**Kick-off: through-the-wall prescription collection kiosk**

Hospital pharmacies close in the evening, and patients queue by day for bags that are already packed. We need an automated kiosk in the corridor wall. Staff load it from the pharmacy side; patients identify themselves, pay and take their own bag at any hour.

**Stock and speed**
- 178 bags of up to 1 kg each. At least 40 places must take bags of 125 x 240 x 85 mm and at least 20 more bags of 210 x 240 x 110 mm; the rest are 110 x 150 x 85 mm.
- Bag ready to take within 30 s of payment.
- 200 collections a day for ten years.

**Site**
- The wall is 100 mm thick, with an opening 960 mm wide and 2,100 mm high from the floor. The kiosk comes in from the corridor through this opening. Its front hides the sides of the opening; the builder closes the gap above.
- Overall depth at most 2,500 mm. Behind the wall there is 450 mm free on each side and 1,000 mm at the rear.
- At most 650 kg empty.
- One 230 V socket, 200 W on average in use, and one network socket.

**People**
- Card, keypad and collection point between 600 and 1,300 mm above the floor, for wheelchair users.
- Nobody in the corridor may reach moving parts or other patients' medicines, even while taking a bag.
- Opening any staff door, or pressing a stop button, takes the drive from all motion. Nothing may drop when power fails.
- Locked staff doors withstand a 500 N pull.

**Business**
- 150 a year, built to order.
- Build cost of EUR 15,000 each, with tooling spread over three years.

Processes and suppliers are open.

The designer's answer:

**178 bags behind a 960 mm hole**

Lockers come first to mind: no robot at all. Taking fronts of 130 x 100, 150 x 100 and 250 x 140 mm for 110 small, 44 medium and 24 large bags, I need 110 x 0.013 + 44 x 0.015 + 24 x 0.035 = 2.9 m². The opening has 2.0 m², and the screen must go there too. At a guessed EUR 40 for each door and lock, they would also eat EUR 7,100 of the 15,000. So the stock goes into plain bins on racks behind the wall, and one robot serves them all.

The racks face each other across an aisle. Medium and large bins are 275 mm long, and the robot must hold one crosswise along with the catch that draws it in, so the aisle is 376. Two deep racks would take 275 + 376 + 275 plus 54 for posts and skins: 980 mm, which doesn't pass the opening. I make the left rack shallow, for small bins 175 long. The cabinet is then 880 wide, 900 over its hinges. The aisle lies 46 mm left of the middle, and the collection flap with it.

The shallow rack has 11 rows of 10. The deep one has 4 rows of 6 large bins under 5 rows of 9 medium places, one of them spare.

The bins are what I make most of: 178 x 150 = 26,700 a year. That pays for three injection tools. ABS with 2 mm walls and 1° of draft gives me lipped runners, a pocket at each end for the robot's pin, and fins that drop into a window in the shelf, all in one piece. Folded steel bins would need these added one by one. Everything else is too few for tools, so the cabinet, racks and front are laser-cut and folded sheet on a welded tube frame. The racks are galvanised, slotted together and riveted, so they need no paint.

**Raising both ends of a beam together**

A mast that travels along the aisle would carry its lift motor, rail and column with it, some 10 kg at every move, and need guiding at floor and roof. I prefer a horizontal beam that rises between two fixed columns, with a light carriage running along it. The 40 x 60 extrusion has a second moment of about 430,000 mm⁴. Under a 5 kg carriage at the middle of its 1,770 mm it sags 49 x 1,770³ / (48 x 69,000 x 430,000) = 0.2 mm.

Two lift motors would need a second brake and driver, and could rack the beam. One motor with a 12 mm cross shaft drives both belts. With the carriage at the far end, 2.5 N m twists the 1,718 mm between the pulleys by 0.026 rad, which lowers that end 0.5 mm. The deck stops 1.5 mm above a shelf, so it still ends up the higher of the two.

I estimate 21 kg rising, or 210 N. The 125 W motor gives 0.4 N m x 15 x 0.9 on a 19.1 mm radius: 280 N. Its brake holds 1 x 15 = 15 N m against the 4 N m that the load asks. The front pulley overhangs its bearing by 39 mm, so belt pull tilts the shaft. A rigid sleeve would pass that bending into the gearbox; an Oldham coupling, good for 2.5 mm, 3° and 28 N m, passes on only the friction of its disc.

With the carriage at the rear end, I estimate that 130 N hangs on that column's belt, centred 250 mm to one side of it. That puts 33 N m on two ball blocks 64 mm apart: about 510 N each, against a rating of 11.4 kN.

Travel uses the same pulley and size of belt with a 60 W motor: 0.19 x 10 x 0.9 on that radius is 90 N. A 5 kg carriage at 2 m/s² asks only 10 N plus friction, so this axis has plenty in hand.

**Getting the bag out of the bin**

If the patient took the bin, I would have to get it back. If something pushed the bag out, every bin would need an open end. I tip the bin instead. A catch on the bridge reaches under the bin, the lift rises 10 mm so that a pin enters the pocket, and a belt draws the bin 285 mm onto acetal guides. Their lips hold its runners when it is tipped. Climbing a 20° nose ramp with 1.5 kg and friction of 0.3 takes about 11 N; the stepper gives 30.

A full large bin has its weight up to 130 mm from the tip axis: 15 N x 0.13 = 1.9 N m, and the bridge adds perhaps 0.4. The tip motor is rated at 3 N m. It turns the bin 135° over the tray. A planetary gearbox can be driven backwards, so the motor has a spring-applied brake that holds 4 N m at the output. I allow 40 mm and 0.2 kg for it. It lies on the tip axis, so it adds nothing to the load there, and the motor still ends 18 mm inside the bridge.

**Two closures, never both open**

The tray is one stainless sheet sloping at 35°, steep enough for paper on steel. Close behind the flap, its square corner would lie at 584 mm, 16 too low for a wheelchair user. So it stands 70 mm behind the fascia, where the floor has risen to 604, and a ledge joins it to the front. A bag 110 thick that lies 240 up the slope still clears the shut lid by 49 mm, and the raised flap leaves it 138 above the ledge. Its lid is an aluminium pan, driven by a self-locking worm motor: 0.8 kg at 160 mm asks 1.25 N m of its 3.5. Two spring-shot bolts lock the lid. Only then does a third bolt free the patient's flap, which falls shut against two dampers.

The four staff doors and the stop button act on one safety relay, which cuts the fans and the lock bolts and trips a second. The flap's switch and bolt contact act on the second alone: with a single relay, freeing the flap would lock it again. The second relay drops motion power, which sets the tip brake, and opens the safe-torque-off inputs of both large drivers, which also sets the lift brake. Encoders stay powered, so no axis loses its place. If a staff door opens while the flap is up, the flap's bolt shoots early and holds it some 16° ajar, in front of the locked lid, until the relay is reset.

**Wiring, building and service**

The supplies, drivers and computer clip to rails inside the rear door. One energy chain goes to the beam and a second to the carriage; floor trunking feeds the front.

The frame is welded first. Side skins are screwed from inside, the racks come in along the aisle, then columns, shaft, electrics and bins. The beam hangs on its blocks, the belts are threaded, and the columns are tightened in slots once the beam has run to each end. The front, doors and roof follow. In service, the rear door opens on the electrics and aisle, and a door in each side on the lift motor and hatch. The beam must rest on its floor buffers before the coupling or motor comes out. A dead motor can leave it aloft, so two adjustable props must come with each kiosk, with blocks for the low positions. They aren't in the model yet, and must be drawn before release: they are to stand on its floor and carry the beam's ends at any height, up to 1,515 mm.

**Against the brief**

- Stock: met, 178 bins, 44 medium and 24 large. At their narrow floors they measure 123 x 168, 143 x 268 and 241 x 266 mm inside, and are 98, 98 and 138 deep.
- 30 s: met on paper. Two full runs 7 s, catch and bin 2.9, lid 3.7, tipping and rise 2.8, backing off 0.6: 17 s before ramps and settling. To be timed.
- Ten years' duty: 730,000 collections at six runs of 1.4 m make 6,100 km; the lift rails are good for (11,400 / 510)³ x 50 = 560,000. The cross shaft's fatigue at its overhang is to be worked out; belts, motors, catch, dampers and bolts are to be tested.
- Opening: met, 900 wide and 2,053 high. The 1,030 surround covers 35 mm of wall on each side.
- Depth: met, 2,264 mm from card reader to stop button.
- Free space: met. Side doors swing out 397 mm from the flank, the rear door about 805 past the stop button. With 450 mm beside it, the rear door opens to about 120°, not its full 180°. The side doors clear the wall's back by only 6 mm, so a thicker wall would block them.
- Mass: not shown yet. 550 kg is an estimate; the pieces' masses must be added up against the 650.
- Power: screens, scanner, computer, lamps, fans and payment units take 98 W. Sensors and control add up to 1.5 A x 24 V = 36 W, and the supplies their losses. The lift adds 168 W for seconds at a time, so the average should hold, but peaks exceed 200 W. To be measured. Sockets: met, one for mains and one for the network.
- Reach: met. The flap's handle starts at 686 mm and the keypad ends at 1,170. Behind the flap, a thin bag's lower edge lies at 604, in the tray's corner: only 4 mm to spare, so the feet mustn't be set lower than drawn.
- Access to moving parts and stock: met by the layout. Through the open flap a hand meets only the locked lid, with a slot of about 11 mm in front of it, while the motors have no power. The interlocks are to be tested.
- Stopping: met by the circuit. A staff door or the stop button takes the drive from all five motors, and from the two fans and three lock bolts too. These take 2 x 2 + 3 x 6 = 22 W, or 0.9 A, through a contact made for 4.
- Power failure: the lift's brake holds the beam and the worm gear holds the lid. The tip motor's brake holds a half-tipped bin, with 4 N m against 1.9 + 0.4 = 2.3.
- 500 N pull: the lock post sees 25 MPa with fixed ends, 49 with free ones, of its 235. The loading door's 2.5 x 16 mm cam catches 13 mm from its shaft and sees 500 x 13 / 16.7 = 390 MPa, too much for mild steel: the cams must be thicker or of stronger steel. Then the cam locks, and the sheets they sit in and catch on, are to be tested.
- Cost: not costed. Passive bins, one lift motor, unpainted racks and tools for the bins only serve it. Parts, labour and tools, these over 450 kiosks, must be priced before release.

Weak spots that stay open: the large bins' 0.8 mm partitions have an estimated margin of 1.8 against local buckling with every bin full; a loaded rack must confirm it, or they need thicker sheet. The skins' M5 screws hold by under four turns in the tube walls and take only 2 N m. The tray's corner is only 73 mm deep, so full bags, 85 or 110 thick, stand out above it. Half their thickness lies below its edge, and on paper the thickest stays 8 mm off the flap; whether a soft one sags onto it is to be tested. If it does, the corner must move further back.

design.py (build123d, millimetres) builds the pieces and their assembly, and ends with product, the parts list, where each made piece names the folder of its shop programs. Its other words: bodies: what moves as one, the first standing still; joins: how the copies of a body hold; joints: a tree, each at 0 in the pose drawn; stops: copies that meet at the end of a range; couples: gears, screws, belts and cables; cables: drawn only; order: each copy with the way it comes from, and how far; show: about six seconds of the product at work; yearly: how many are made in a year; spec: the ratings, loads, sizes and flows of such a product; drives: what moves each axis; tools: tool points with their payload. Part 1 of 6:

FILE: design.py
"""Through-the-wall prescription collection robot: 178 bins in two racks, served by a rising beam."""
import math

from build123d import *


LEFT, RIGHT, FRONT, REAR, DOWN, UP = (-1, 0, 0), (1, 0, 0), (0, -1, 0), (0, 1, 0), (0, 0, -1), (0, 0, 1)
SIDES = (-1, 1)
ON_BASE = (Align.CENTER, Align.CENTER, Align.MIN)
HANGING = (Align.CENTER, Align.CENTER, Align.MAX)
PITCH = {3: 0.5, 4: 0.7, 5: 0.8, 6: 1, 8: 1.25, 10: 1.5, 12: 1, 16: 2, 19: 1, 22: 1}
CLEAR = {3: 3.4, 4: 4.5, 5: 5.5, 6: 6.6, 8: 9, 10: 11}

# Cabinet: a welded tube frame; folded skins sit flush in its bays and are screwed from inside
WIDTH, DEPTH, HEIGHT = 880, 2220, 2050
SKIN_T, SKIN_D, SKIN_GAP = 1.2, 18, 2  # the skins' M5 screws hold by nearly four turns in the tubes' walls, and take 2 N m only
TUBE, TUBE_WALL, BASE_H, MID_POST_W = 40, 3, 60, 20
FRAME_X = WIDTH / 2
POST_X = FRAME_X - TUBE / 2
CROSS_L = 2 * (FRAME_X - TUBE)
FRAME_FRONT, FRAME_REAR = 40, 2190
FRAME_L, MID_Y = FRAME_REAR - FRAME_FRONT, (FRAME_FRONT + FRAME_REAR) / 2
POST_Y = FRAME_L / 2 - TUBE / 2
BASE_Z, FLOOR_T = 40, 3
BASE_TOP = BASE_Z + BASE_H
FLOOR_Z = BASE_TOP + FLOOR_T
ROOF_Z = HEIGHT - SKIN_T - TUBE
POST_L, POST_MID = ROOF_Z - BASE_TOP, (ROOF_Z + BASE_TOP) / 2
ROOM_H, ROOM_MID = ROOF_Z - FLOOR_Z, (ROOF_Z + FLOOR_Z) / 2
BASE_CROSS_Y = (MID_Y - POST_Y, 505, MID_Y, 1650, MID_Y + POST_Y)
FOOT_Y, FOOT_NUT_H = (-1015, 0, 1015), 13
DOOR_POST_Y, MID_POST_X = 540, FRAME_X - MID_POST_W / 2
SKIN_PITCH = (MID_Y + POST_Y - DOOR_POST_Y) / 2  # the middle and door posts are welded in with a gauge of a skin's width between them
SKIN_W, SKIN_Y = SKIN_PITCH - TUBE, [DOOR_POST_Y + k * SKIN_PITCH for k in (0.5, 1.5)]
SKIN_H, SKIN_SCREW = POST_L / 2 - SKIN_GAP, 350  # two skins, flange on flange, fill a bay
SKIN_Z = [s * SKIN_H / 2 for s in SIDES]
POST_SCREW_Z = [z + s * SKIN_SCREW for z in SKIN_Z for s in SIDES]
RELIEF = 1  # notch where two folds meet
ROOF_LIP, ROOF_PLAY, ROOF_SLOT, ROOF_SCREW_Y = 16, 1, (11, 6.5), (100, 550, 1000)
HEAD_ROOM = 4  # racks and columns are this much shorter than the room in the frame

# Front
SURROUND_W, SURROUND_D, TRIM_T, KICK_H, SEAM = 1030, 20, 2, 290, 0.5
OPENING_Z = (315, 1975)
FASCIA_T, FASCIA_LAP = 3, 40
FASCIA_W = WIDTH + 100
FASCIA_BACK = TRIM_T + FASCIA_T
TRIM_STUD_X, SURROUND_STUD_Z, KICK_STUD_Z = 470, (400, 900, 1400, 1900), (80, 220)
FASCIA_RAIL_T, FASCIA_RAIL_X, FASCIA_RAIL_H = 3, 446, 2000
STUD_HOLE = {4: 6.2, 6: 8.5}  # clears a weld stud's flange
SLOPE = 1.4  # rise over run of all four diagonals
# Honeycomb fields: the square corner, which way the field opens, its width, the height of its first hexagon
FIELDS = {"Top left": ((-WIDTH / 2, 1604), 1, 265, 32), "Top right": ((WIDTH / 2, OPENING_Z[1]), -1, 436, 27),
          "Low right": ((WIDTH / 2, 841), -1, 192, 28), "Bottom left": ((-WIDTH / 2, OPENING_Z[0]), 1, 234, 38)}
HEX_PITCH, HEX_LINE, HEX_FIRST_X, HEX_BORDER = 52, 9, 38, 4
HEX_WEB = 1.6  # webs at every second corner keep the hexagons in the sheet
MASK_T, DIFFUSER_T, LAMP_T, LIGHT_TRAY_T = 1.5, 4, 6, 3  # a solid stack, bolted to the fascia
MASK_LAP, MASK_KEY, MASK_PLAY = 10, 8, 0.3  # each mask lies flush in a frame, whose key holds its pattern in place
LIGHT_LAP, LIGHT_STUD_FIRST, LIGHT_STUD_PITCH, LIGHT_FLANGE = 32, 25, 130, 20
LIGHT_STUD_OFF = (MASK_LAP + LIGHT_LAP) / 2
CROSS_AT, CROSS_SPAN, CROSS_ARM, CROSS_GAP, CROSS_HUB = (-80, 1780), 236, 75, 9, 86
CROSS_LAMP_D, CROSS_STUD = 280, 78
SCREEN_AT, BEZEL, PICTURE = (-245, 1231), (344, 560), (300, 520)
SCREEN_WINDOW, SCREEN_STUD, SCREEN_BACK = (306, 528), (163, 200), 43
DUCT_W, DUCT_H, DUCT_D, DUCT_T, DUCT_SCREW, DUCT_UP = 200, 220, 25, 2, (122, 80), 154  # above the open shutter
FAN, FAN_T, FAN_HOLES, FAN_X = 80, 25, 71.5, 46  # 80 mm fan
PANEL_AT, PANEL = (197, 1141), (448, 380)
PANEL_STUD = (204, 170)
# Payment devices: centre, bezel size, and how far each stands proud
DEVICES = {"Keypad": ((184, 1116), (86, 108), 6), "Card reader": ((187, 1004), (68, 56), 14), "Contactless reader": ((290, 998), (80, 72), 8)}
DEVICE_RIM, DEVICE_BACK, DEVICE_SCREW, BUSH_HOLE = 6, 42, 18, 18
CRADLE_AT, CRADLE_W, CRADLE_H, CRADLE_T, CRADLE_STUD = (236, 1068), 240, 216, 2, (137, 82)
BLANK_AT, BLANK = (341, 521), (60, 44)
BLANK_STUD = 20

# Flap
AISLE_X = -46
FLAP_OPENING, FLAP_Z = 392, (670, 841)
FLAP_W, FLAP_T, FLAP_EAR, FLAP_GAPS = 389, 2, 46, (1.5, 3)
HANDLE_Z, HANDLE_H, HANDLE_D = 709, 23, 14
HANDLE_L, HANDLE_R = FLAP_W - 4, 1.5
HANDLE_ROOT, HANDLE_LIP, HANDLE_COVE, HANDLE_SCREW_X = 10, 4, 2, (-150, 0, 150)
# Hatch behind the flap
FLAP_PIVOT, FLAP_SWING, STOP_R, STOP_ANGLE = (14, 818), 80, 26, -60
PIN_D, PIN_PLAY, FLAP_PIN_L, SHUTTER_PIN_L = 8, 0.04, 10, 16  # shoulder screws, f9
FLAP_STOP = (FLAP_PIVOT[0] + STOP_R * math.cos(math.radians(STOP_ANGLE)), FLAP_PIVOT[1] + STOP_R * math.sin(math.radians(STOP_ANGLE)))
DAMPER_D, DAMPER_L, DAMPER_SCREW, DAMPER_NECK, DAMPER_TANG = 16, 30, 13, (10, 6.3), (8, 6)
BOLT_AT, BOLT_HOLE, BOLT_STROKE, BOLT_SCREW, BOLT_L, FLAP_SWITCH = (27, 730), 8, 8, 18, 44, (24, 700)
HATCH_HALF, HATCH_SIDE_T, TRAY_T, HATCH_FOOT, HATCH_REAR, CHEEK_TOP, SENSOR_HOLE = 198, 3, 1.5, 550, 378, 1075, 12.3
# The tray is one sheet, and takes all that a large bin holds; a bag slides down into its square corner,
# which stands far enough back for a thin bag to lie over 600 high
TRAY_CORNER, TRAY_SLOPE, TRAY_FRONT_TOP, TRAY_REAR = (75, 604), 35, 664, (372, 850)
TRAY_ROOF, TRAY_FLANGE = ((FASCIA_BACK, 935), (47, 956)), 20
BAG_BEAMS = ((10, 10), (35, 10))  # along the tray's floor from its corner, and above it; their senders stand on opposite sides
# The shutter is the tray's lid; open, it stands upright and shields the screen. Places on it: along it from its pivot, and square to it
SHUTTER_PIVOT, SHUTTER_SLOPE, SHUTTER_L, SHUTTER_T, SHUTTER_HALF = (64, 946), 20, 318, 2, 12
SHUTTER_SWING, SHUTTER_BOLT, SHUTTER_STOP, SHUT_SENSOR, OPEN_SENSOR = 90 + SHUTTER_SLOPE, (290, -1), (250, -SHUTTER_HALF - 5), (215, -6), (58, 1060)
HUB_X, HUB_T, HUB_R, HUB_L, HUB_SCREWS = 186.3, 8, SHUTTER_HALF - SHUTTER_T, 48, (16, 40)
WORM_BOX, WORM_END, WORM_MOTOR, WORM_HOLES, WORM_SHAFT = (58, 40, 33), 18, (31.5, 52), (48, 30), (8, 20)
FRONT_BOX_AT, FRONT_BOX, FRONT_BOX_SCREW, FRONT_BOX_SEAT = (115, 790), (130, 70, 30), 50, 7

# Bins (width, height, length) and racks
BINS = {"Small": (130, 100, 175), "Medium": (150, 100, 275), "Large": (250, 140, 275)}
BIN_WALL, BIN_DRAFT, BIN_ROOT = 2, 1, 0.8
BIN_CORNER = {"Small": 10, "Medium": 10, "Large": 14}  # leads a leaning bin in between the partitions
KEEL_H, KEEL_IN, KEEL_WEB, KEEL_LIP, KEEL_LIP_T, KEEL_END = 9, 24, 26, 32.5, 2, 4
RAMP, NOSE_L, NOSE_IN, NOSE_UP, LIP_LEAD = 20, 14, 4, 4, 20  # each runner's nose is drawn in and turned up
POCKET_X, POCKET_W, POCKET_RIB, POCKET_L, POCKET_Z = 9.5, 8, 2.2, 24, 2
DETENT_Y, DETENT_DEPTH, DETENT_FLAT, DETENT_WINDOW = 10, 1, 3, (10, 30)
SPRUE_D, SPRUE_STUB = 5, 2
AISLE_W, BIN_OVERHANG, BIN_PLAY = 376, 20, 4
RACK_T, RACK_SLOT, RACK_LIP, RACK_FLANGE, RACK_END_T, RACK_FOOT, RACK_FRONT_Y = 0.8, 1.1, 12, 15, 1.5, 30, 520
RACK_OUT_X, RACK_ROOF_X, RACK_SCREW_Y, RACK_SCREW_X = 418, 410, 17, (35, 130)
RIVET_HOLE, RIVET_IN, RIVET_OFF, RIVET_UP = 3.3, 30, 8, 6.5  # 3.2 blind rivets: from a shelf's front and back, from a fold, and over the shelf, where they pass under a bin
PARTITION_IN, PARTITION_FOOT, RACK_BACK = 4, 20, 2.2  # a shelf reaches this far behind its bins
RACK_H, RACK_MID = ROOM_H - HEAD_ROOM, ROOM_MID - HEAD_ROOM / 2
# For each size: side of the aisle, lowest shelf, shelf pitch, rows, bins a row
ROWS = {"Small": (-1, 330, 135, 11, 10), "Large": (1, 330, 195, 4, 6), "Medium": (1, 1125, 135, 5, 9)}
RIVETED_ROWS = {"Small": (0, 5, 10), **{size: range(ROWS[size][3]) for size in ("Large", "Medium")}}  # where the partitions are riveted to the shelves
RACK_TIE_Z, RACK_TIE, RACK_TIE_FLOAT, RACK_TIE_RELIEF = 1090, (32, 30), 4, 2  # a tab ties the deep rack to the door post
RACK_L = {-1: ROWS["Small"][4] * (BINS["Small"][0] + BIN_PLAY), 1: ROWS["Large"][4] * (BINS["Large"][0] + BIN_PLAY)}
SHELF_X = {side: AISLE_X + side * (AISLE_W / 2 + BIN_OVERHANG) for side in SIDES}
FETCHED, SPARE = (1, 4), (4, 8)  # row and place of the medium bin on the bridge, and of the place left free

# Aluminium profile, size 15 rails and 5 mm belt drives
PROFILE_W, PROFILE_H, PROFILE_WALL, PROFILE_LAND, PORT = 40, 60, 2.2, 7, (14, 24)
SLOT_MOUTH, SLOT_LIP, SLOT_W, SLOT_D, SLOT_NUT_T = 8.2, 2.5, 14, 10, 7
RAIL_W, RAIL_SINK, RAIL_PITCH, RAIL_HOLES, RAIL_HEIGHT = 15, 5.3, 60, 28, 28
RAIL_HOLE_X = [(k - (RAIL_HOLES - 1) / 2) * RAIL_PITCH for k in range(RAIL_HOLES)]
RAIL_SCREW_X = RAIL_HOLE_X[::3]
BLOCK_L, BLOCK_W, BLOCK_HOLES, BLOCK_PITCH = 61.4, 34, 26, 64
PULLEY_TEETH, BELT_PITCH, BELT_W, PULLEY_R, BELT_BACK, PULLEY_MID, PULLEY_SCREW = 24, 5, 15, 18.5, 20.3, 18, 4
BELT_OFF, CLAMP_T, CLAMP_SCREW, BRACKET_T, BRACKET_W, BRACKET_HOLE = 26, 6, (20, 12.5), 3, 60, (12, 41.7)  # a clamp holds six teeth of each belt end
IDLER_L, IDLER_SPACER_D = 29, 20
GEARBOX_D, GEARBOX_PILOT, GEARBOX_PCD, SHAFT_D, MOTOR_SHAFT_L = 52, 32, 40, 12, 28
SEAT_D, SEAT_DEPTH, SEAT_TIP = 5.1, 2.1, 2.5  # drilled seat of an M5 set screw, and how far the screw enters
SWITCH_T, SWITCH_GAP = 7, 2  # a limit switch lies on a profile's flank, and looks across this gap at the plate on the rail's blocks

BRIDGE_MID, DECK, DECK_OVER = 19, 47, 1.5  # the bridge's middle and deck, from the tip axis; the deck stops a little above a shelf
TIP_Y = RACK_FRONT_Y + (FETCHED[1] + 0.5) * (BINS["Medium"][0] + BIN_PLAY) - BRIDGE_MID
TIP_Z = ROWS["Medium"][1] + FETCHED[0] * ROWS["Medium"][2] + DECK_OVER - DECK
TIP_Y_RANGE, DECK_RANGE = (340, 1910), (315, 1710)
TIP_ANGLE, TIPPING_Z, TIPPED_RISE = 135, 1000, 200  # the bin dips into the open tray, and is lifted off the bag before it swings back

# Lift
BEAM_Y, BEAM_X, BEAM_DROP, END_PLATE_T = (400, 2170), (-34, 70), 80, 8
BEAM_L, BEAM_MID, BEAM_Z = BEAM_Y[1] - BEAM_Y[0], sum(BEAM_Y) / 2, TIP_Z - BEAM_DROP
COLUMN_X, LIFT_BELT_X = 170, 260
COLUMN_Y = [BEAM_MID + end * (BEAM_L / 2 - RAIL_HEIGHT - PROFILE_H / 2) for end in SIDES]
LIFT_BELT_Y = [BEAM_MID + end * (BEAM_L / 2 - BELT_OFF) for end in SIDES]
LIFT_RAIL_L, LIFT_RAIL_MID, LIFT_BLOCK_Z, LIFT_CLAMP_Z = 1660, 940, (2, 2 + BLOCK_PITCH), 80
PILLOW_H, PILLOW_BOLTS, PILLOW_FOOT, PILLOW_Y = 30.2, 95, 14, (465, 680, 1890, 2105)
SHAFT_Z, LIFT_MOTOR_Y, IDLER_Z = FLOOR_Z + PILLOW_H, 340, 1850
COUPLING_D, COUPLING_L, COUPLING_HUB, COUPLING_EYE = 38, 40, 12, 18  # Oldham coupling
COUPLING_TENON, COUPLING_FLOAT, COUPLING_SLIT = (10, 6), 0.5, 1.5
COUPLING_BORE = SHAFT_D + 0.03  # F8: a hub slides on until it is clamped
COUPLING_SCREW, COUPLING_THREAD_Y = (11.5, 5, COUPLING_HUB / 2), (-COUPLING_SLIT / 2, -15)  # a clamp screw's seat, and its thread beyond the slit
COUPLING_GAP = COUPLING_L - 2 * COUPLING_HUB  # each shaft ends flush with its hub's inner face
COUPLING_Y = LIFT_MOTOR_Y + MOTOR_SHAFT_L + COUPLING_GAP / 2
SHAFT_Y = (COUPLING_Y + COUPLING_GAP / 2, 2165)
SHAFT_SEAT_Y = [y + end * (PULLEY_MID - PULLEY_SCREW) for end, y in zip(SIDES, LIFT_BELT_Y)]
IDLER_PLATE_T, IDLER_PLATE_SCREW, IDLER_PLATE_HALF = 8, 45, 60
JACK_BLOCK, JACK_GAP, JACK_X, JACK_L = (36, 16), 4, 10, 25
COLUMN_FLOAT, BELT_FLOAT = 6, BELT_PITCH  # slots: the columns are set to the beam, and the beam is levelled between two teeth
FOOT_BRACKET_HOLE, MOTOR_FOOT_SCREW = (26, 30), (32, 24)
LIFT_BUFFER_Y, TOP_BUFFER_Z, LIFT_SWITCH_Z = (450, 2090), 1772, (145, 1707)  # the switches lie beyond the range, short of the buffers
BUFFER_BLOCK, BUFFER_BLOCK_SCREWS = (30, 43, 40), [(s * 6, 18) for s in SIDES]  # above each rail's end
TOP_BUFFER_OFF, LIFT_OVERRUN = RAIL_HEIGHT + END_PLATE_T / 2, 65  # a top buffer hangs over its end plate, and stops it this far beyond the range at most
LIFT_SPACER_L = RAIL_HEIGHT + PROFILE_H - BELT_OFF - IDLER_L / 2

# Travel and carriage (sizes from the tip axis, in the middle of the aisle)
TRAVEL_RAIL_L, TRAVEL_PULLEY_Y, TRAVEL_SWITCH_Y = 1730, (430, 2142), (425, 2145)
CARRIAGE_X, CARRIAGE_Y, CARRIAGE_T, CARRIAGE_CLAMP_Y = (-10, 92), (90, 230), 8, 160
CARRIAGE_END_HOLE_X = (18, 48)
CARRIAGE_BLOCK_Y = (CARRIAGE_CLAMP_Y - BLOCK_PITCH / 2, CARRIAGE_CLAMP_Y + BLOCK_PITCH / 2)
CARRIAGE_TOP = PROFILE_H / 2 + RAIL_HEIGHT + CARRIAGE_T - BEAM_DROP
TRAVEL_BUFFER_AT, BUFFER_LUG = (39, BEAM_DROP + CARRIAGE_TOP - CARRIAGE_T / 2), (8, 20)  # on each end plate, end-on to the carriage plate's edge
TRAVEL_BELT_X = AISLE_X + CARRIAGE_X[0] - BELT_OFF
TRAVEL_MOTOR_X = TRAVEL_BELT_X - PULLEY_MID - 1 - BRACKET_T
TRAVEL_SPACER_L = BEAM_X[0] - PROFILE_W / 2 - TRAVEL_BELT_X - IDLER_L / 2
MOTOR_BRACKET_SCREWS = [(-78, z) for z in (-18, 18)]
TROUGH_L, TROUGH_W, TROUGH_T, TROUGH_SCREW_Y = 1700, 54, 2, (-750, 0, 750)
ARM_X, ARM_L, ARM_HUB_R = (22, 62), CARRIAGE_Y[0] + 66, 14
ARM_SET_X = (ARM_X[0] + 10, ARM_X[1] - 10)
ARM_SCREWS = [(x, y) for x in (ARM_X[0] + 7, ARM_X[1] - 7) for y in (CARRIAGE_Y[0] + 10, ARM_L - 7)]
BOX_AT, BOX, BOX_SCREW_X, COVER_T = (44, CARRIAGE_Y[1] - 30), (84, 44, 28), 34, 1

# Bridge (sizes from the tip axis)
BRIDGE_L, BRIDGE_HALF, BRIDGE_T, BRIDGE_Z = 364, 38, 3, (3, 48)
BRIDGE_Y = (BRIDGE_MID - BRIDGE_HALF, BRIDGE_MID + BRIDGE_HALF)
PIVOT_D, PIVOT_X, PIVOT_SET_X, PIVOT_BORE = 15, (-8, 70), 1, (8, 18)
PIVOT_SHAFT_D, CENTRE_HOLE = PIVOT_D - 0.02, 3  # g6: the bearings slide on
LEVEL_STOP = (sum(ARM_X) / 2, BRIDGE_Y[1] + BRIDGE_T / 2)  # the level bridge rests on a screw's head
TIP_BUFFER = (8, 4)  # under the arm: the tipped bridge's front plate meets its bevel
TIP_BUFFER_Y = -((ARM_HUB_R + TIP_BUFFER[1]) * math.cos(math.radians(TIP_ANGLE)) + BRIDGE_Z[0]) / math.sin(math.radians(TIP_ANGLE)) + TIP_BUFFER[0] / 2 - 2
BEARING_D, BEARING_W, BEARING_FLANGE, SHIM_T, HANGER_T = 24, 5, 1, 2, 8  # flanged 6802
BEARING_SEAT = BEARING_D - 0.02  # N7
TIP_MOTOR_X, TIP_PILOT, TIP_PCD = -14, 22, 28
HANGER_X = (TIP_MOTOR_X, ARM_X[0] - SHIM_T - BEARING_FLANGE - HANGER_T, ARM_X[1] + SHIM_T + BEARING_FLANGE)
HANGER_SCREW_Z = (14, 8.5)
GUIDE_SCREW_X, GUIDE_SCREW_Z, GUIDE_GROOVE, GUIDE_TOP = (-150, -60, 60, 150), 42, 4.5, 7
CATCH_L, CATCH_W, CATCH_T, CATCH_Z, CATCH_PIN_X, CATCH_PIN = 100, 51.4, 3, 40, 45, (5, 14)
CATCH_PIN_HOLE = CATCH_PIN[0] - 0.03
GUIDE_FOOT, GUIDE_IN, GUIDE_LIP_Y, GUIDE_GROOVE_Y = 10, KEEL_IN - NOSE_IN - 2, KEEL_WEB + 1.5, KEEL_LIP + 0.5
CATCH_GROOVE_Y, CATCH_GROOVE_Z = CATCH_W / 2 + 0.3, (CATCH_Z - 0.2, CATCH_Z + CATCH_T + 0.2)
LINK_T, LINK_LEG, LINK_Z, LINK_SCREW_Y, SMALL_CLAMP_L = 8, 5, 31, (-4, 6), 16
TRANSFER_STROKE, TRANSFER_PUSH, TRANSFER_TEETH, TRANSFER_PITCH = 285, 2, 20, 2  # the push takes up the pin's play in its pocket
CATCH_X = AISLE_W / 2 + POCKET_X - CATCH_PIN_X - TRANSFER_STROKE
SMALL_R, SMALL_BELT_T, SMALL_BELT_W, SMALL_BELT_OFF, SMALL_CLAMP_SCREW = 6.1, 0.8, 6, 11, 6.3
SMALL_BELT_Y = BRIDGE_Y[1] - SMALL_BELT_OFF
STEPPER_AT, STEPPER, STEPPER_HOLES, STEPPER_PILOT = (-38, -16.5), 42, 31, 22  # NEMA 17, to clear its idlers
END_IDLER = (172, LINK_Z - SMALL_R - SMALL_BELT_T)
SNUB = 2 * SMALL_R + SMALL_BELT_T
SMALL_IDLERS = [(s * END_IDLER[0], END_IDLER[1]) for s in SIDES] + [(STEPPER_AT[0] + s * SNUB, END_IDLER[1] - SNUB) for s in SIDES]
BOARD_T, STANDOFF_D, STANDOFF_L = 1.6, 4.2, 8
BRIDGE_BOARD, BRIDGE_BOARD_Z, BRIDGE_BOARD_CORNER = (364, 30), 31, 10
BRIDGE_BOARD_HOLES = [(x, 3) for x in (-135, -48, 48, 135)]
BRIDGE_PLUGS, BRIDGE_LAMP_X = {"sensors": (-80, -7), "carriage": (22, 6), "transfer motor": (118, -7), "tip motor": (160, 4)}, 103
# Three sensors look up: is a bin on the bridge, and does it reach past either end
BIN_SENSOR, BIN_SENSOR_SCREW, BIN_SENSOR_Z = (20, 16, 8), 5, 30
BIN_SENSOR_X = [k * (BRIDGE_L - BIN_SENSOR[0]) / 2 for k in (-1, 0, 1)]
TRANSFER_STOP = (CATCH_X + TRANSFER_STROKE + TRANSFER_PUSH + SMALL_CLAMP_L / 2 + 5.5 / 2, LINK_Z - 1.5)  # the belt clamp meets a screw's head

# Rear doors
DOOR_HALF, DOOR_Z, DOOR_T = 424, (200, 2030), 2
HINGE_OFF, HINGE_D, HINGE_L, HINGE_Z = 8, 12, 100, (380, 1115, 1850)
LOADING_AT, LOADING_DOOR, LOADING_D, LOADING_HOLE, LOADING_HINGE_Z = (-46, 1250), (400, 260), 16, (290, 200), 70
LOCK_AT, LOADING_LOCK_X, LOCK_D, LOCK_FLATS, LOCK_REACH, LOCK_PLAY = (350, 1050), 80, 19, 16, 19, 1
# A screw's head stands over the lowest flange of each shut door, which then can't be lifted off its pins
ANTI_LIFT = ((-410, DOOR_Z[0] + 8.5), (-220, LOADING_AT[1] - LOADING_DOOR[1] / 2 + 8.5))
KEEPER_T, KEEPER_H, KEEPER_SWITCH = 3, 110, (378, 1095)
LOADING_SWITCH = (125, 1335)
STAFF = {"Staff screen": ((-46, 1570), (270, 190), (240, 160)), "Scanner": ((260, 1400), (90, 90), (56, 56))}
STAFF_DEPTHS = {"Staff screen": (22, 12), "Scanner": (12, 28)}  # outside the door's face, and behind it
STAFF_STUD_IN, STAFF_SOCKET, STOP_AT = 8, 7, (330, 1570)
DOOR_RIB, DOOR_RIB_Z = (720, 24, 15), (1095, 1461)
VENT, VENT_PITCH, VENT_Z = (120, 6), (140, 16), (320, 1880)
APRON_T, APRON_H, INLET_AT, INLET, INLET_SCREW, NETWORK_AT = 2, 157, (-320, 150), (28, 48), 20, (-270, 150)
INLET_COVER, INLET_COVER_WALL, MAINS_D, MAINS_Y, MAINS_CLIP_Z = (34, 54, 40), 2, 7, 2134, (600, 760)

# Service doors, one in each side, just behind the wall: they open on the lift drive, the hatch and the back of the front
SERVICE_T, SERVICE_GAP, SERVICE_SWING, JAMB_T, JAMB_Y, JAMB_LIP = 2, 3, 181, 2, 124, 30
SERVICE_D = LOCK_REACH - LOCK_PLAY - JAMB_T
SERVICE_Y = (JAMB_Y + SERVICE_GAP, DOOR_POST_Y - TUBE / 2 - SERVICE_GAP)
SERVICE_LOCK_Y, SERVICE_LOCK_Z, SERVICE_SWITCH_Y, JAMB_CLIP_Z = 172, (-500, 500), 142, (-750, -250)  # heights from the door's middle
FLAG_L, FLAG_W, FLAG_T, FLAG_D, FLAG_PIN, FLAG_Z = 80, 50, 2, 10, (6, 22), (-750, 0, 750)  # lift-off flag hinges
SERVICE_HINGE = (FRAME_X + FLAG_D / 2, SERVICE_Y[1] + SERVICE_GAP / 2)

# Electrics, inside the rear door
PLATE_T, PLATE_H, PLATE_TAB_X, CLINCH_HOLE = 2, 1000, -RACK_ROOF_X, 6.4
PLATE_X = -FRAME_X + TUBE + PLATE_T
PLATE_FRONT = RACK_FRONT_Y + RACK_L[-1] + RACK_END_T
PLATE_SCREW_Z = [POST_MID + s * 270 for s in SIDES]
DIN_Y, DIN_Z, DIN_L, DIN_SCREW = 2010, (1400, 1180, 960), 260, 115  # top-hat rail 35 x 7.5
# Each unit: rail, place along it, width, height, depth
MODULES = {"Breaker": (0, 2112, 36, 90, 70), "Mains filter": (0, 2066, 45, 90, 60), "Motion supply": (0, 2004, 63, 125, 114),
           "Logic supply": (0, 1942, 48, 125, 114), "Terminal block": (0, 1898, 30, 50, 45), "Safety relay": (1, 2110, 23, 100, 110), "Motion relay": (1, 2026, 23, 100, 110),
           "Contactor": (1, 2062, 45, 80, 85), "Lift driver": (1, 1995, 35, 120, 100), "Travel driver": (1, 1935, 35, 120, 100),
           "Computer": (2, 2010, 60, 150, 120)}
CONTROL_BOARD, CONTROL_BOARD_Z = (160, 100), 720
CONTROL_BOARD_HOLES = [(x, y) for x in (-74, 0, 74) for y in (-44, 44)]
CONTROL_PLUGS = {"logic supply": (-57, 40), "drivers": (-36, 40), "computer": (-16, 40), "fans and bolts": (22, 40), "contactor": (52, 40),
                 "front": (-37, -40), "lift limits": (14, -40), "travel limits": (32, -40), "carriage": (56, -40)}
PLUG_H = 7
EARTH_AT, DOOR_EARTH_AT, PLATE_EARTH_AT, HATCH_EARTH_AT = (-375, 150), (-375, 420), (2100, 600), (300, 730)
TAG_L, TAG_T, TAG_BARREL, EARTH_FLANGE = 20, 0.8, 5, 2

# Cable ways
FLOOR_TRUNK_X, FLOOR_TRUNK_Y, FASCIA_TRUNK_X, FASCIA_TRUNK_Z, TRUNK_H, TRUNK_WALL = -225, (400, 1850), -45, (960, 1540), 25, 1.5
CLIP_H = 7
CHAIN_END, CHAIN_END_T, CHAIN_END_SCREW, CHAIN_MID = (36, 26, 18), 3, 11, 11  # end brackets of the energy chains
LIFT_CHAIN_X, LIFT_CHAIN_Y, LIFT_CHAIN_FIXED_Z, CHAIN_ARM_Z, CHAIN_ARM_T = -225, 2158, 972, 92, 2
CHAIN_X, CHAIN_FIXED_Y, CHAIN_CARRIAGE_Y = 18, 1305, CARRIAGE_CLAMP_Y
SENSOR_LEAD_X = 110  # the bin sensors' lead crosses under the bridge here, clear of the end plate's lug


def at(x=0, y=0, z=0, way=UP, across=None):
    """A place whose z axis points the given way."""
    return Location(Plane((x, y, z), x_dir=across or (REAR if way[0] else RIGHT), z_dir=way))


def four(a, b, centre=(0, 0)):
    """The corners of a rectangle of half sizes a and b."""
    return [(centre[0] + i * a, centre[1] + j * b) for i in SIDES for j in SIDES]


def circle_of(pcd, first=45):
    """Four holes on a bolt circle."""
    return [(pcd / 2 * math.cos(math.radians(first + 90 * k)), pcd / 2 * math.sin(math.radians(first + 90 * k))) for k in range(4)]


def folded(line, t):
    """Section of a folded sheet: line runs along one face, the metal lies to its left, and the inside radius is t."""
    points = [Vector(*p) for p in line]
    ways = [(b - a).normalized() for a, b in zip(points, points[1:])]
    lefts = [Vector(-w.Y, w.X) for w in ways]
    edges, ends = [], []
    for off in (0, t):
        first = last = points[0] + lefts[0] * off
        for k in range(1, len(ways)):
            turn = math.atan2(ways[k - 1].cross(ways[k]).Z, ways[k - 1].dot(ways[k]))
            radius = 2 * t if turn > 0 else -t
            centre = points[k] - ways[k - 1] * abs(radius * math.tan(turn / 2)) + lefts[k - 1] * radius
            a, b, c = (centre + v * (off - radius) for v in (lefts[k - 1], (lefts[k - 1] + lefts[k]).normalized(), lefts[k]))
            edges += [Edge.make_line(last, a), Edge.make_three_point_arc(a, b, c)]
            last = c
        ends.append((first, points[-1] + lefts[-1] * off))
        edges.append(Edge.make_line(last, ends[-1][1]))
    return Face(Wire(edges + [Edge.make_line(a, b) for a, b in zip(*ends)]))


def outline(points):
    """A flat face through the points, taken anticlockwise."""
    area = sum(a[0] * b[1] - b[0] * a[1] for a, b in zip(points, [*points[1:], points[0]]))
    return Face(Wire.make_polygon(points if area > 0 else points[::-1]))


def pan(w, h, d, t):
    """A sheet whose face lies on y = 0, with all four edges folded d toward -y."""
    with BuildPart() as sheet:
        extrude(folded([(w / 2, -d), (w / 2, 0), (-w / 2, 0), (-w / 2, -d)], t), amount=h / 2 - 2 * t - RELIEF, both=True)
        extrude(Plane.YZ * folded([(-d, -h / 2), (0, -h / 2), (0, h / 2), (-d, h / 2)], t), amount=w / 2 - 2 * t - RELIEF, both=True)
    return sheet.part


def tube_section(w, h, wall):
    with BuildSketch() as section:
        RectangleRounded(w, h, wall + 1)
        RectangleRounded(w - 2 * wall, h - 2 * wall, 1, mode=Mode.SUBTRACT)
    return section.sketch


def hexagon(flats):
    with BuildSketch() as section:
        RegularPolygon(flats / 2, 6, major_radius=False)
    return section.sketch


def screw_seat():
    """What a drill takes out of a shaft for a set screw's tip."""
    r = SEAT_D / 2
    with BuildPart() as seat:
        revolve(Plane.XZ * outline([(0, 1), (r, 1), (r, -SEAT_DEPTH), (0, -SEAT_DEPTH - r / math.tan(math.radians(59)))]), Axis.Z)
    return seat.part


def lock_section(play):
    """The flats keep a cam lock from being turned out."""
    with BuildSketch() as section:
        Circle((LOCK_D + play) / 2)
        Rectangle(LOCK_FLATS + play, 2 * LOCK_D, mode=Mode.INTERSECT)
    return section.sketch


def rack_screws(side):
    """Where a rack's two ends are screwed down."""
    return [(SHELF_X[side] + side * x, y) for y in (RACK_FRONT_Y + RACK_SCREW_Y, RACK_FRONT_Y + RACK_L[side] - RACK_SCREW_Y) for x in RACK_SCREW_X]


def slanted(frame, point):
    """Where a point of a slanted piece lies, seen from the side."""
    return tuple((frame * Pos(0, *point)).position)[1:]


SHUTTER, TRAY = Pos(0, *SHUTTER_PIVOT) * Rot(-SHUTTER_SLOPE, 0, 0), Pos(0, *TRAY_CORNER) * Rot(TRAY_SLOPE, 0, 0)
BAG_SENSORS, SHUTTER_SENSORS = [slanted(TRAY, beam) for beam in BAG_BEAMS], [slanted(SHUTTER, SHUT_SENSOR), OPEN_SENSOR]
SHUTTER_BOLT_AT, SHUTTER_STOP_AT = slanted(SHUTTER, SHUTTER_BOLT), slanted(SHUTTER, SHUTTER_STOP)
WORM_THREADS = four(WORM_HOLES[0] / 2, WORM_HOLES[1] / 2, (WORM_BOX[0] / 2 - WORM_END, 0))
WORM_SCREWS = [slanted(SHUTTER, hole) for hole in WORM_THREADS]
DAMPER_SCREWS = [(FLAP_PIVOT[0], FLAP_PIVOT[1] + s * DAMPER_SCREW) for s in SIDES]
LIFT_CHAIN_SCREW_Z = [LIFT_CHAIN_FIXED_Z + s * CHAIN_END_SCREW for s in SIDES]
COLUMN_FOOT_X = COLUMN_X - PROFILE_W / 2 - FOOT_BRACKET_HOLE[0]
COLUMN_FOOT_SCREWS = [(COLUMN_FOOT_X, y) for y in COLUMN_Y]
PILLOW_SCREWS = [(LIFT_BELT_X + s * PILLOW_BOLTS / 2, y) for y in PILLOW_Y for s in SIDES]
MOTOR_FOOT_SCREWS = [(LIFT_BELT_X + s * MOTOR_FOOT_SCREW[0], LIFT_MOTOR_Y + MOTOR_FOOT_SCREW[1]) for s in SIDES]


# Frame and skins

def make_base_rail():
    with BuildPart() as rail:
        extrude(Plane.XZ * tube_section(TUBE, BASE_H, TUBE_WALL), amount=FRAME_L / 2, both=True)
        with Locations(*[at(0, y, -BASE_H / 2, DOWN) for y in FOOT_Y]):
            Hole(17 / 2, 10)
    return rail.part


def make_base_cross_member():
    with BuildPart() as member:
        extrude(Plane.YZ * tube_section(TUBE, BASE_H, TUBE_WALL), amount=CROSS_L / 2, both=True)
    return member.part


def frame_post(width, faces=(), x=0):
    """faces: those, front (-1) or rear (1), that are tapped at x for a skin's flange."""
    with BuildPart() as post:
        extrude(tube_section(width, TUBE, TUBE_WALL), amount=POST_L / 2, both=True)
        for face in faces:
            with Locations(*[at(x, face * TUBE / 2, z, (0, face, 0)) for z in POST_SCREW_Z]):
                Hole(5 / 2, 10)  # M5
    return post.part


def make_corner_post():
    return frame_post(TUBE)


def make_lock_post():
    return frame_post(TUBE, [-1], MID_POST_X - POST_X)


def make_hinge_post():
    with BuildPart() as post:
        add(frame_post(TUBE, [-1], POST_X - MID_POST_X))
        with Locations(*[at(TUBE / 2, 0, z - POST_MID, RIGHT) for z in PLATE_SCREW_Z]):
            Hole(5 / 2, 10)  # M5
        with Locations(*[at(TUBE / 2, LIFT_CHAIN_Y - MID_Y - POST_Y, z - POST_MID, RIGHT) for z in LIFT_CHAIN_SCREW_Z]):
            Hole(4 / 2, 10)  # M4
        with Locations(at(ANTI_LIFT[0][0] + POST_X, TUBE / 2, ANTI_LIFT[0][1] - POST_MID, REAR)):
            Hole(6 / 2, 10)  # M6
    return post.part


def make_middle_post():
    return frame_post(MID_POST_W, SIDES)


def make_door_post():
    with BuildPart() as post:
        add(frame_post(MID_POST_W, [1]))
        with Locations(at(-MID_POST_W / 2, 0, RACK_TIE_Z - POST_MID, LEFT)):
            Hole(5 / 2, 10)  # M5 for the deep rack's tab
    return post.part


def make_roof_rail():
    with BuildPart() as rail:
        extrude(Plane.XZ * tube_section(TUBE, TUBE, TUBE_WALL), amount=FRAME_L / 2, both=True)
        with Locations(*[at(0, s * y, TUBE / 2) for y in ROOF_SCREW_Y for s in SIDES],
                       *[at(RACK_ROOF_X - POST_X, side * (y - MID_Y), -TUBE / 2, DOWN) for side in SIDES for _, y in rack_screws(side)[::2]]):
            Hole(5 / 2, 10)  # M5 for the roof skin, and for the rack of either hand
    return rail.part


def make_roof_cross_member():
    with BuildPart() as member:
        extrude(Plane.YZ * tube_section(TUBE, TUBE, TUBE_WALL), amount=CROSS_L / 2, both=True)
        with Locations(at(COLUMN_FOOT_X, 0, -TUBE / 2, DOWN)):
            Hole(6 / 2, 10)  # M6
    return member.part


def make_floor():
    with BuildPart() as floor:
        with BuildSketch():
            with Locations((0, MID_Y)):
                Rectangle(2 * (FRAME_X - MID_POST_W - SEAM), FRAME_L)
            with Locations(*four(POST_X, POST_Y, (0, MID_Y))):
                Rectangle(TUBE + 2, TUBE + 2, mode=Mode.SUBTRACT)
            with Locations(*rack_screws(-1), *rack_screws(1)):
                Circle(5 / 2, mode=Mode.SUBTRACT)  # M5
            with Locations(*[(BEAM_X[0], y) for y in LIFT_BUFFER_Y]):
                Circle(6 / 2, mode=Mode.SUBTRACT)  # M6
            with Locations(*COLUMN_FOOT_SCREWS, *MOTOR_FOOT_SCREWS):
                Circle(CLEAR[6] / 2, mode=Mode.SUBTRACT)
            with Locations(*PILLOW_SCREWS):
                Circle(CLEAR[10] / 2, mode=Mode.SUBTRACT)
        extrude(amount=FLOOR_T)
    return floor.part


def make_side_skin():
    """Its upright flanges are screwed to the posts from inside, so that it can't be taken off from without."""
    with BuildPart() as skin:
        add(pan(SKIN_W, SKIN_H, SKIN_D, SKIN_T))
        with Locations(*[at(x, MID_POST_X - FRAME_X, z, (math.copysign(1, x), 0, 0)) for x, z in four(SKIN_W / 2, SKIN_SCREW)]):
            Hole(CLEAR[6] / 2, 2 * SKIN_T)  # wide for an M5 screw, to set the skin flush
    return skin.part


ROOF_SCREWS = [(s * POST_X, y) for s in SIDES for y in ROOF_SCREW_Y]


def make_roof_skin():
    """Half of the roof, folded down over both roof rails. Its tongue covers the gap behind the surround, or that over the rear door.
    Its slots take up what the welded frame strays."""
    t, w = SKIN_T, FRAME_X + ROOF_PLAY + SKIN_T
    with BuildPart() as skin:
        extrude(Plane.XZ.offset(-SEAM) * folded([(w, -ROOF_LIP), (w, 0), (-w, 0), (-w, -ROOF_LIP)], t), amount=FRAME_L / 2 - 4 - SEAM, dir=REAR)
        with BuildSketch():
            with Locations((0, SEAM)):
                Rectangle(2 * (w - 2 * t - RELIEF), MID_Y - SURROUND_D - 2 * SEAM, align=(Align.CENTER, Align.MIN))
        extrude(amount=-t)
        with BuildSketch():
            with Locations(*ROOF_SCREWS):
                SlotOverall(*ROOF_SLOT, rotation=90)
        extrude(amount=-t, mode=Mode.SUBTRACT)
    return skin.part


def make_door_jamb():
    """Fills the side where it passes through the wall. The service door shuts on its lip."""
    front, lip = FRAME_FRONT + TUBE, FRAME_X - SERVICE_D
    with BuildPart() as jamb:
        extrude(folded([(lip, front), (FRAME_X, front), (FRAME_X, JAMB_Y), (lip, JAMB_Y), (lip, JAMB_Y + JAMB_LIP)], JAMB_T), amount=POST_L / 2, both=True)
        with Locations(at(lip, SERVICE_SWITCH_Y, 0, RIGHT)):
            Hole(SENSOR_HOLE / 2, 5)
    return jamb.part


SERVICE_MID = sum(SERVICE_Y) / 2


def make_service_door():
    """It is turned over for the left side. Shut, it stands under the roof rail, and can't be lifted off its pins."""
    with BuildPart() as door:
        add(pan(SERVICE_Y[1] - SERVICE_Y[0], POST_L - 2 * SERVICE_GAP, SERVICE_D, SERVICE_T))
        with BuildSketch(Plane.XZ):
            with Locations(*[(SERVICE_MID - SERVICE_LOCK_Y, z) for z in SERVICE_LOCK_Z]):
                add(lock_section(0.4))
        extrude(amount=SERVICE_T, mode=Mode.SUBTRACT)
    return door.part


FASCIA_RAIL_MID = (KICK_STUD_Z[0] + SURROUND_STUD_Z[-1]) / 2 + 50


def make_fascia_rail():
    """Z section on a front post. It is turned over for the left side, so it has the holes of both hands."""
    t = FASCIA_RAIL_T
    with BuildPart() as rail:
        extrude(folded([(FRAME_X - TUBE + 10, FRAME_FRONT - t), (FASCIA_RAIL_X, FRAME_FRONT - t), (FASCIA_RAIL_X, FASCIA_BACK), (FASCIA_W / 2, FASCIA_BACK)], t),
                amount=FASCIA_RAIL_H / 2, both=True)
        with Locations(*[at(TRIM_STUD_X, FASCIA_BACK, s * (z - FASCIA_RAIL_MID), FRONT) for z in KICK_STUD_Z + SURROUND_STUD_Z for s in SIDES]):
            Hole(CLEAR[6] / 2, 10)
    return rail.part

def make_apron():
    with BuildPart() as apron:
        with BuildSketch(Plane.XZ):
            with Locations((0, BASE_Z + 8)):
                Rectangle(2 * POST_X, APRON_H - 8, align=(Align.CENTER, Align.MIN))
            with Locations(INLET_AT):
                Rectangle(*INLET, mode=Mode.SUBTRACT)  # IEC C14 inlet with switch
                with Locations(*[(s * INLET_SCREW, 0) for s in SIDES]):
                    Circle(CLEAR[3] / 2, mode=Mode.SUBTRACT)
            with Locations(NETWORK_AT):
                Circle(22.5 / 2, mode=Mode.SUBTRACT)  # RJ45 coupler
        extrude(amount=-APRON_T)
    return apron.part


# Rear doors

DOOR_MID, DOOR_H = sum(DOOR_Z) / 2, DOOR_Z[1] - DOOR_Z[0]


def staff_studs(name):
    return four(STAFF[name][1][0] / 2 - STAFF_STUD_IN, STAFF[name][1][1] / 2 - STAFF_STUD_IN)


def make_rear_door():
    d, t = DEPTH - FRAME_REAR, DOOR_T
    with BuildPart() as door:
        extrude(Plane.XY.offset(DOOR_MID) * folded([(DOOR_HALF, -d), (DOOR_HALF, 0), (-DOOR_HALF, 0), (-DOOR_HALF, -d)], t), amount=DOOR_H / 2 - 2 * t, both=True)
        extrude(Plane.YZ * folded([(-d, DOOR_Z[0]), (0, DOOR_Z[0]), (0, DOOR_Z[1]), (-d, DOOR_Z[1])], t), amount=DOOR_HALF - 2 * t, both=True)
        with BuildSketch(Plane.XZ):
            with Locations(LOADING_AT):
                RectangleRounded(*LOADING_HOLE, 10)
            for name, (centre, _, body) in STAFF.items():
                with Locations(centre):
                    RectangleRounded(body[0] + 1, body[1] + 1, 2)
                    with Locations(*staff_studs(name)):
                        Circle(CLEAR[4] / 2)
            with Locations(*[(0, z) for z in VENT_Z]):
                with GridLocations(*VENT_PITCH, 5, 5):
                    SlotOverall(*VENT)
            with Locations(LOCK_AT):
                add(lock_section(0.4))
            for centre, hole in ((STOP_AT, 22.5), (LOADING_SWITCH, SENSOR_HOLE), (ANTI_LIFT[1], CLEAR[6])):
                with Locations(centre):
                    Circle(hole / 2)
        extrude(amount=t, mode=Mode.SUBTRACT)
    return door.part


def make_door_rib():
    """A channel, welded on by its legs, keeps a push on the door away from the lift."""
    l, w, d = DOOR_RIB
    with BuildPart() as rib:
        extrude(Plane.YZ * folded([(0, w / 2), (-d, w / 2), (-d, -w / 2), (0, -w / 2)], DOOR_T), amount=l / 2, both=True)
    return rib.part


def make_loading_door():
    with BuildPart() as door:
        add(pan(*LOADING_DOOR, LOADING_D, DOOR_T))
        with BuildSketch(Plane.XZ):
            with Locations((LOADING_LOCK_X - LOADING_AT[0], 0)):
                add(lock_section(0.4))
        extrude(amount=DOOR_T, mode=Mode.SUBTRACT)
    return door.part


KEEPER_Y = DEPTH - LOCK_REACH + LOCK_PLAY + KEEPER_T


def make_keeper():
    x = FRAME_X - TUBE
    with BuildPart() as keeper:
        extrude(Plane.XY.offset(LOCK_AT[1] - 40) * folded([(x, FRAME_REAR - 30), (x, KEEPER_Y), (x - 34, KEEPER_Y)], KEEPER_T), amount=KEEPER_H, dir=UP)
        with Locations(at(KEEPER_SWITCH[0], KEEPER_Y, KEEPER_SWITCH[1], REAR)):
            Hole(SENSOR_HOLE / 2, 5)
    return keeper.part


def make_electrics_plate():
    x = PLATE_X - PLATE_T
    with BuildPart() as plate:
        extrude(Plane.XY.offset(POST_MID) * folded([(-RACK_OUT_X, PLATE_FRONT), (PLATE_X, PLATE_FRONT), (PLATE_X, FRAME_REAR - 8)], PLATE_T), amount=PLATE_H / 2, both=True)
        with Locations(*[at(x, MID_Y + POST_Y, z, RIGHT) for z in PLATE_SCREW_Z]):
            Hole(CLEAR[5] / 2, 5)
        with Locations(*[at(x, DIN_Y + s * DIN_SCREW, z, RIGHT) for z in DIN_Z for s in SIDES], *[at(PLATE_TAB_X, PLATE_FRONT, z, REAR) for z in PLATE_SCREW_Z]):
            Hole(CLINCH_HOLE / 2, 5)
        with Locations(*[at(x, DIN_Y + u, CONTROL_BOARD_Z + v, RIGHT) for u, v in CONTROL_BOARD_HOLES]):
            Hole(STANDOFF_D / 2, 5)
        with Locations(*[at(x, LIFT_CHAIN_Y, z, RIGHT) for z in LIFT_CHAIN_SCREW_Z]):
            Hole(CLEAR[4] / 2, 5)
        with Locations(at(x, *PLATE_EARTH_AT, RIGHT)):
            Hole(CLEAR[6] / 2, 5)
    return plate.part


# Front

def make_surround():
    w, d, t = SURROUND_W / 2, SURROUND_D, TRIM_T
    with BuildPart() as surround:
        extrude(Plane.XY.offset(KICK_H) * folded([(-w, d), (-w, 0), (w, 0), (w, d)], t), amount=HEIGHT - KICK_H - 2 * t, dir=UP)
        extrude(Plane.YZ * folded([(d, HEIGHT), (0, HEIGHT), (0, OPENING_Z[1])], t), amount=w - 2 * t, both=True)
        with BuildSketch(Plane.XZ):
            with Locations((0, sum(OPENING_Z) / 2)):
                Rectangle(WIDTH, OPENING_Z[1] - OPENING_Z[0])
        extrude(amount=-t, mode=Mode.SUBTRACT)
    return surround.part


def make_kick_panel():
    w, d, t, foot = SURROUND_W / 2, SURROUND_D, TRIM_T, 2
    with BuildPart() as panel:
        extrude(Plane.XY.offset(foot + 2 * t) * folded([(-w, d), (-w, 0), (w, 0), (w, d)], t), amount=KICK_H - SEAM - foot - 2 * t, dir=UP)
        extrude(Plane.YZ * folded([(0, KICK_H / 2), (0, foot), (d, foot)], t), amount=w - 2 * t, both=True)
    return panel.part


def triangle(width, side=0, base=0, diagonal=0):
    """A honeycomb field about its square corner, with each edge moved out by the amount given."""
    reach = width + diagonal * math.hypot(1, SLOPE) / SLOPE
    return [(-side, -base), (reach + base / SLOPE, -base), (-side, SLOPE * (reach + side))]


def field_studs(width):
    """Evenly spaced along a field's base and up its diagonal."""
    points = [Vector(p) for p in triangle(width, -LIGHT_STUD_FIRST, LIGHT_STUD_OFF, LIGHT_STUD_OFF)]
    runs = [(a, b, math.ceil((b - a).length / LIGHT_STUD_PITCH)) for a, b in zip(points, points[1:])]
    return [tuple(p)[:2] for p in (points[0], *[a + (b - a) * k / n for a, b, n in runs for k in range(1, n + 1)])]


def on_front(field, points):
    (x, z), way = FIELDS[field][:2]
    return [(x + way * u, z + way * v) for u, v in points]


TRIM_STUDS = [(s * TRIM_STUD_X, z) for s in SIDES for z in SURROUND_STUD_Z]
PANEL_STUDS, CRADLE_STUDS = four(*PANEL_STUD, PANEL_AT), four(*CRADLE_STUD, CRADLE_AT)
SCREEN_STUDS, BLANK_STUDS = four(*SCREEN_STUD, SCREEN_AT), [(BLANK_AT[0] + s * BLANK_STUD, BLANK_AT[1]) for s in SIDES]


def device_windows(play):
    with BuildSketch() as windows:
        for centre, (w, h), _ in DEVICES.values():
            with Locations(centre):
                RectangleRounded(w - 2 * DEVICE_RIM + play, h - 2 * DEVICE_RIM + play, 2)
    return windows.sketch


def make_fascia():
    with BuildSketch() as cross:
        Rectangle(CROSS_SPAN, CROSS_ARM)
        Rectangle(CROSS_ARM, CROSS_SPAN)
        Rectangle(CROSS_SPAN, CROSS_GAP, mode=Mode.SUBTRACT)
        Rectangle(CROSS_GAP, CROSS_SPAN, mode=Mode.SUBTRACT)
        Circle(CROSS_HUB / 2, mode=Mode.SUBTRACT)
    with BuildPart() as fascia:
        with BuildSketch(Plane.XZ):
            with Locations((0, sum(OPENING_Z) / 2)):
                RectangleRounded(FASCIA_W, OPENING_Z[1] - OPENING_Z[0] + 2 * FASCIA_LAP, 5)
            for field in FIELDS:
                add(outline(on_front(field, triangle(FIELDS[field][2]))), mode=Mode.SUBTRACT)
            with Locations(CROSS_AT):
                add(cross.sketch, mode=Mode.SUBTRACT)
            with Locations(SCREEN_AT):
                RectangleRounded(*SCREEN_WINDOW, 2, mode=Mode.SUBTRACT)
            add(device_windows(3), mode=Mode.SUBTRACT)
            with Locations((AISLE_X, sum(FLAP_Z) / 2)):
                Rectangle(FLAP_OPENING, FLAP_Z[1] - FLAP_Z[0], mode=Mode.SUBTRACT)
            with Locations(BLANK_AT):
                Circle(22.5 / 2, mode=Mode.SUBTRACT)  # for an optional key switch
            with Locations(*TRIM_STUDS):
                Circle(STUD_HOLE[6] / 2, mode=Mode.SUBTRACT)
            with Locations(*PANEL_STUDS, *CRADLE_STUDS, *SCREEN_STUDS, *BLANK_STUDS):
                Circle(STUD_HOLE[4] / 2, mode=Mode.SUBTRACT)
        extrude(amount=-FASCIA_T)
    return fascia.part


def light_outline(width, side):
    """A field with a lap along its base and its diagonal, and its tip cut off."""
    corner, point, apex = triangle(width, side, LIGHT_LAP, LIGHT_LAP)
    top = SLOPE * width + LIGHT_LAP
    return outline([corner, point, ((apex[1] - top) / SLOPE - side, top), (-side, top)])


def light_plate(field, hole=0):
    """Outline shared by a light's frame and diffuser."""
    with BuildSketch() as plate:
        if field == "Cross":
            Circle(CROSS_LAMP_D / 2)
        else:
            add(light_outline(FIELDS[field][2], HEX_BORDER))
            fillet(plate.vertices(), 4)
        if hole:
            with Locations(*(four(CROSS_STUD, CROSS_STUD) if field == "Cross" else field_studs(FIELDS[field][2]))):
                Circle(hole / 2, mode=Mode.SUBTRACT)
    return plate.sketch


def mask_outline(width, side, play=0):
    with BuildSketch() as shape:
        add(outline(triangle(width, side, MASK_LAP - play, MASK_LAP - play)))
        fillet(shape.vertices(), 2)
        with Locations((width / 2, -MASK_LAP)):
            Circle(MASK_KEY / 2 + play, mode=Mode.SUBTRACT)
    return shape.sketch


def light_frame(field):
    """Welded to the fascia's back round a field: it carries the light's studs, and is the nest for its mask."""
    with BuildSketch() as shape:
        add(light_plate(field))
        if field == "Cross":
            RectangleRounded(CROSS_SPAN + 2, CROSS_ARM + 2, 1, mode=Mode.SUBTRACT)
            RectangleRounded(CROSS_ARM + 2, CROSS_SPAN + 2, 1, mode=Mode.SUBTRACT)
        else:
            add(mask_outline(FIELDS[field][2], MASK_LAP), mode=Mode.SUBTRACT)
    with BuildPart() as frame:
        extrude(Plane.XZ * shape.sketch, amount=MASK_T, dir=REAR)
    return frame.part


def honeycomb_mask(field):
    """Three-armed slots, one on every second corner, draw the lit lines between the hexagons."""
    width, first = FIELDS[field][2:]
    side, half, root3 = HEX_PITCH / math.sqrt(3), HEX_LINE / 2, math.sqrt(3)
    tip = side - HEX_WEB / root3
    arm = [(half / root3, -half), (tip - half / root3, -half), (tip, 0), (tip - half / root3, half)]
    star = [tuple(Vector(p).rotate(Axis.Z, turn))[:2] for turn in (0, 120, 240) for p in arm]
    corners = [(HEX_FIRST_X + side + 1.5 * side * i, first + HEX_PITCH * (j + i % 2 / 2)) for i in range(-2, 10) for j in range(-1, 13)]
    with BuildSketch() as slots:
        with Locations(*[(x, z) for x, z in corners if x + z / SLOPE < width + side]):
            add(outline(star))
        add(outline(triangle(width, -HEX_BORDER, -HEX_BORDER, -HEX_BORDER)), mode=Mode.INTERSECT)
    with BuildPart() as mask:
        extrude(Plane.XZ * mask_outline(width, HEX_BORDER, MASK_PLAY), amount=MASK_T, dir=REAR)
        extrude([Plane.XZ * slot for slot in slots.faces() if slot.area > 1.5 * slot.outer_wire().length], amount=MASK_T, dir=REAR, mode=Mode.SUBTRACT)
    return mask.part


def diffuser(field):
    with BuildPart() as pane:
        extrude(Plane.XZ * light_plate(field, STUD_HOLE[4]), amount=DIFFUSER_T, dir=REAR)
    return pane.part


def lamp_lead(field):
    """Where the lead leaves the back of an LED sheet, through its tray."""
    return (0, -90) if field == "Cross" else (FIELDS[field][2] / 2, 25)


def light_tray(field):
    """Backs the whole light. The upright edge has no room for studs: its flange stands on the fascia rail when the light is pushed."""
    width, t = FIELDS[field][2], LIGHT_TRAY_T
    flat_from = 2 * t - HEX_BORDER
    with BuildPart() as tray:
        with BuildSketch(Plane.XZ) as shape:
            add(light_outline(width, -flat_from))
            fillet(shape.vertices().sort_by(Axis.X)[-1], 4)
        extrude(amount=-t)
        extrude(Plane.XY.offset(-LIGHT_LAP) * folded([(-HEX_BORDER, LIGHT_FLANGE), (-HEX_BORDER, 0), (flat_from + t, 0)], t), amount=SLOPE * width + 2 * LIGHT_LAP, dir=UP)
        for centres, hole in ((field_studs(width), CLEAR[4]), ([lamp_lead(field)], BUSH_HOLE)):
            with Locations(*[at(x, 0, z, FRONT) for x, z in centres]):
                Hole(hole / 2, 5)
    return tray.part


def make_top_left_light_frame():
    return light_frame("Top left")


def make_top_left_mask():
    return honeycomb_mask("Top left")


def make_top_left_diffuser():
    return diffuser("Top left")


def make_top_left_light_tray():
    return light_tray("Top left")


def make_top_right_light_frame():
    return light_frame("Top right")


def make_top_right_mask():
    return honeycomb_mask("Top right")


def make_top_right_diffuser():
    return diffuser("Top right")


def make_top_right_light_tray():
    return light_tray("Top right")


def make_low_right_light_frame():
    return light_frame("Low right")


def make_low_right_mask():
    return honeycomb_mask("Low right")


def make_low_right_diffuser():
    return diffuser("Low right")


def make_low_right_light_tray():
    return light_tray("Low right")


def make_bottom_left_light_frame():
    return light_frame("Bottom left")


def make_bottom_left_mask():
    return honeycomb_mask("Bottom left")


def make_bottom_left_diffuser():
    return diffuser("Bottom left")


def make_bottom_left_light_tray():
    return light_tray("Bottom left")


def make_cross_light_frame():
    return light_frame("Cross")


def make_cross_diffuser():
    return diffuser("Cross")


def make_cross_light_tray():
    with BuildPart() as tray:
        with BuildSketch(Plane.XZ):
            add(light_plate("Cross", CLEAR[4]))
            with Locations(lamp_lead("Cross")):
                Circle(BUSH_HOLE / 2, mode=Mode.SUBTRACT)
        extrude(amount=-LIGHT_TRAY_T)
    return tray.part


def make_screen_bezel():
    with BuildPart() as bezel:
        with BuildSketch(Plane.XZ):
            RectangleRounded(*BEZEL, 5)
            Rectangle(*PICTURE, mode=Mode.SUBTRACT)
        extrude(amount=-TRIM_T)
    return bezel.part


def make_service_panel():
    with BuildPart() as panel:
        with BuildSketch(Plane.XZ):
            with Locations(PANEL_AT):
                RectangleRounded(*PANEL, 2)
            add(device_windows(1), mode=Mode.SUBTRACT)
        extrude(amount=-TRIM_T)
    return panel.part


def make_blanking_plate():
    with BuildPart() as plate:
        with BuildSketch(Plane.XZ):
            RectangleRounded(*BLANK, 2)
        extrude(amount=-TRIM_T)
    return plate.part


def hat(width, depth, brim, t):
    return folded([(-width / 2 - brim, 0), (-width / 2, 0), (-width / 2, depth), (width / 2, depth), (width / 2, 0), (width / 2 + brim, 0)], t)
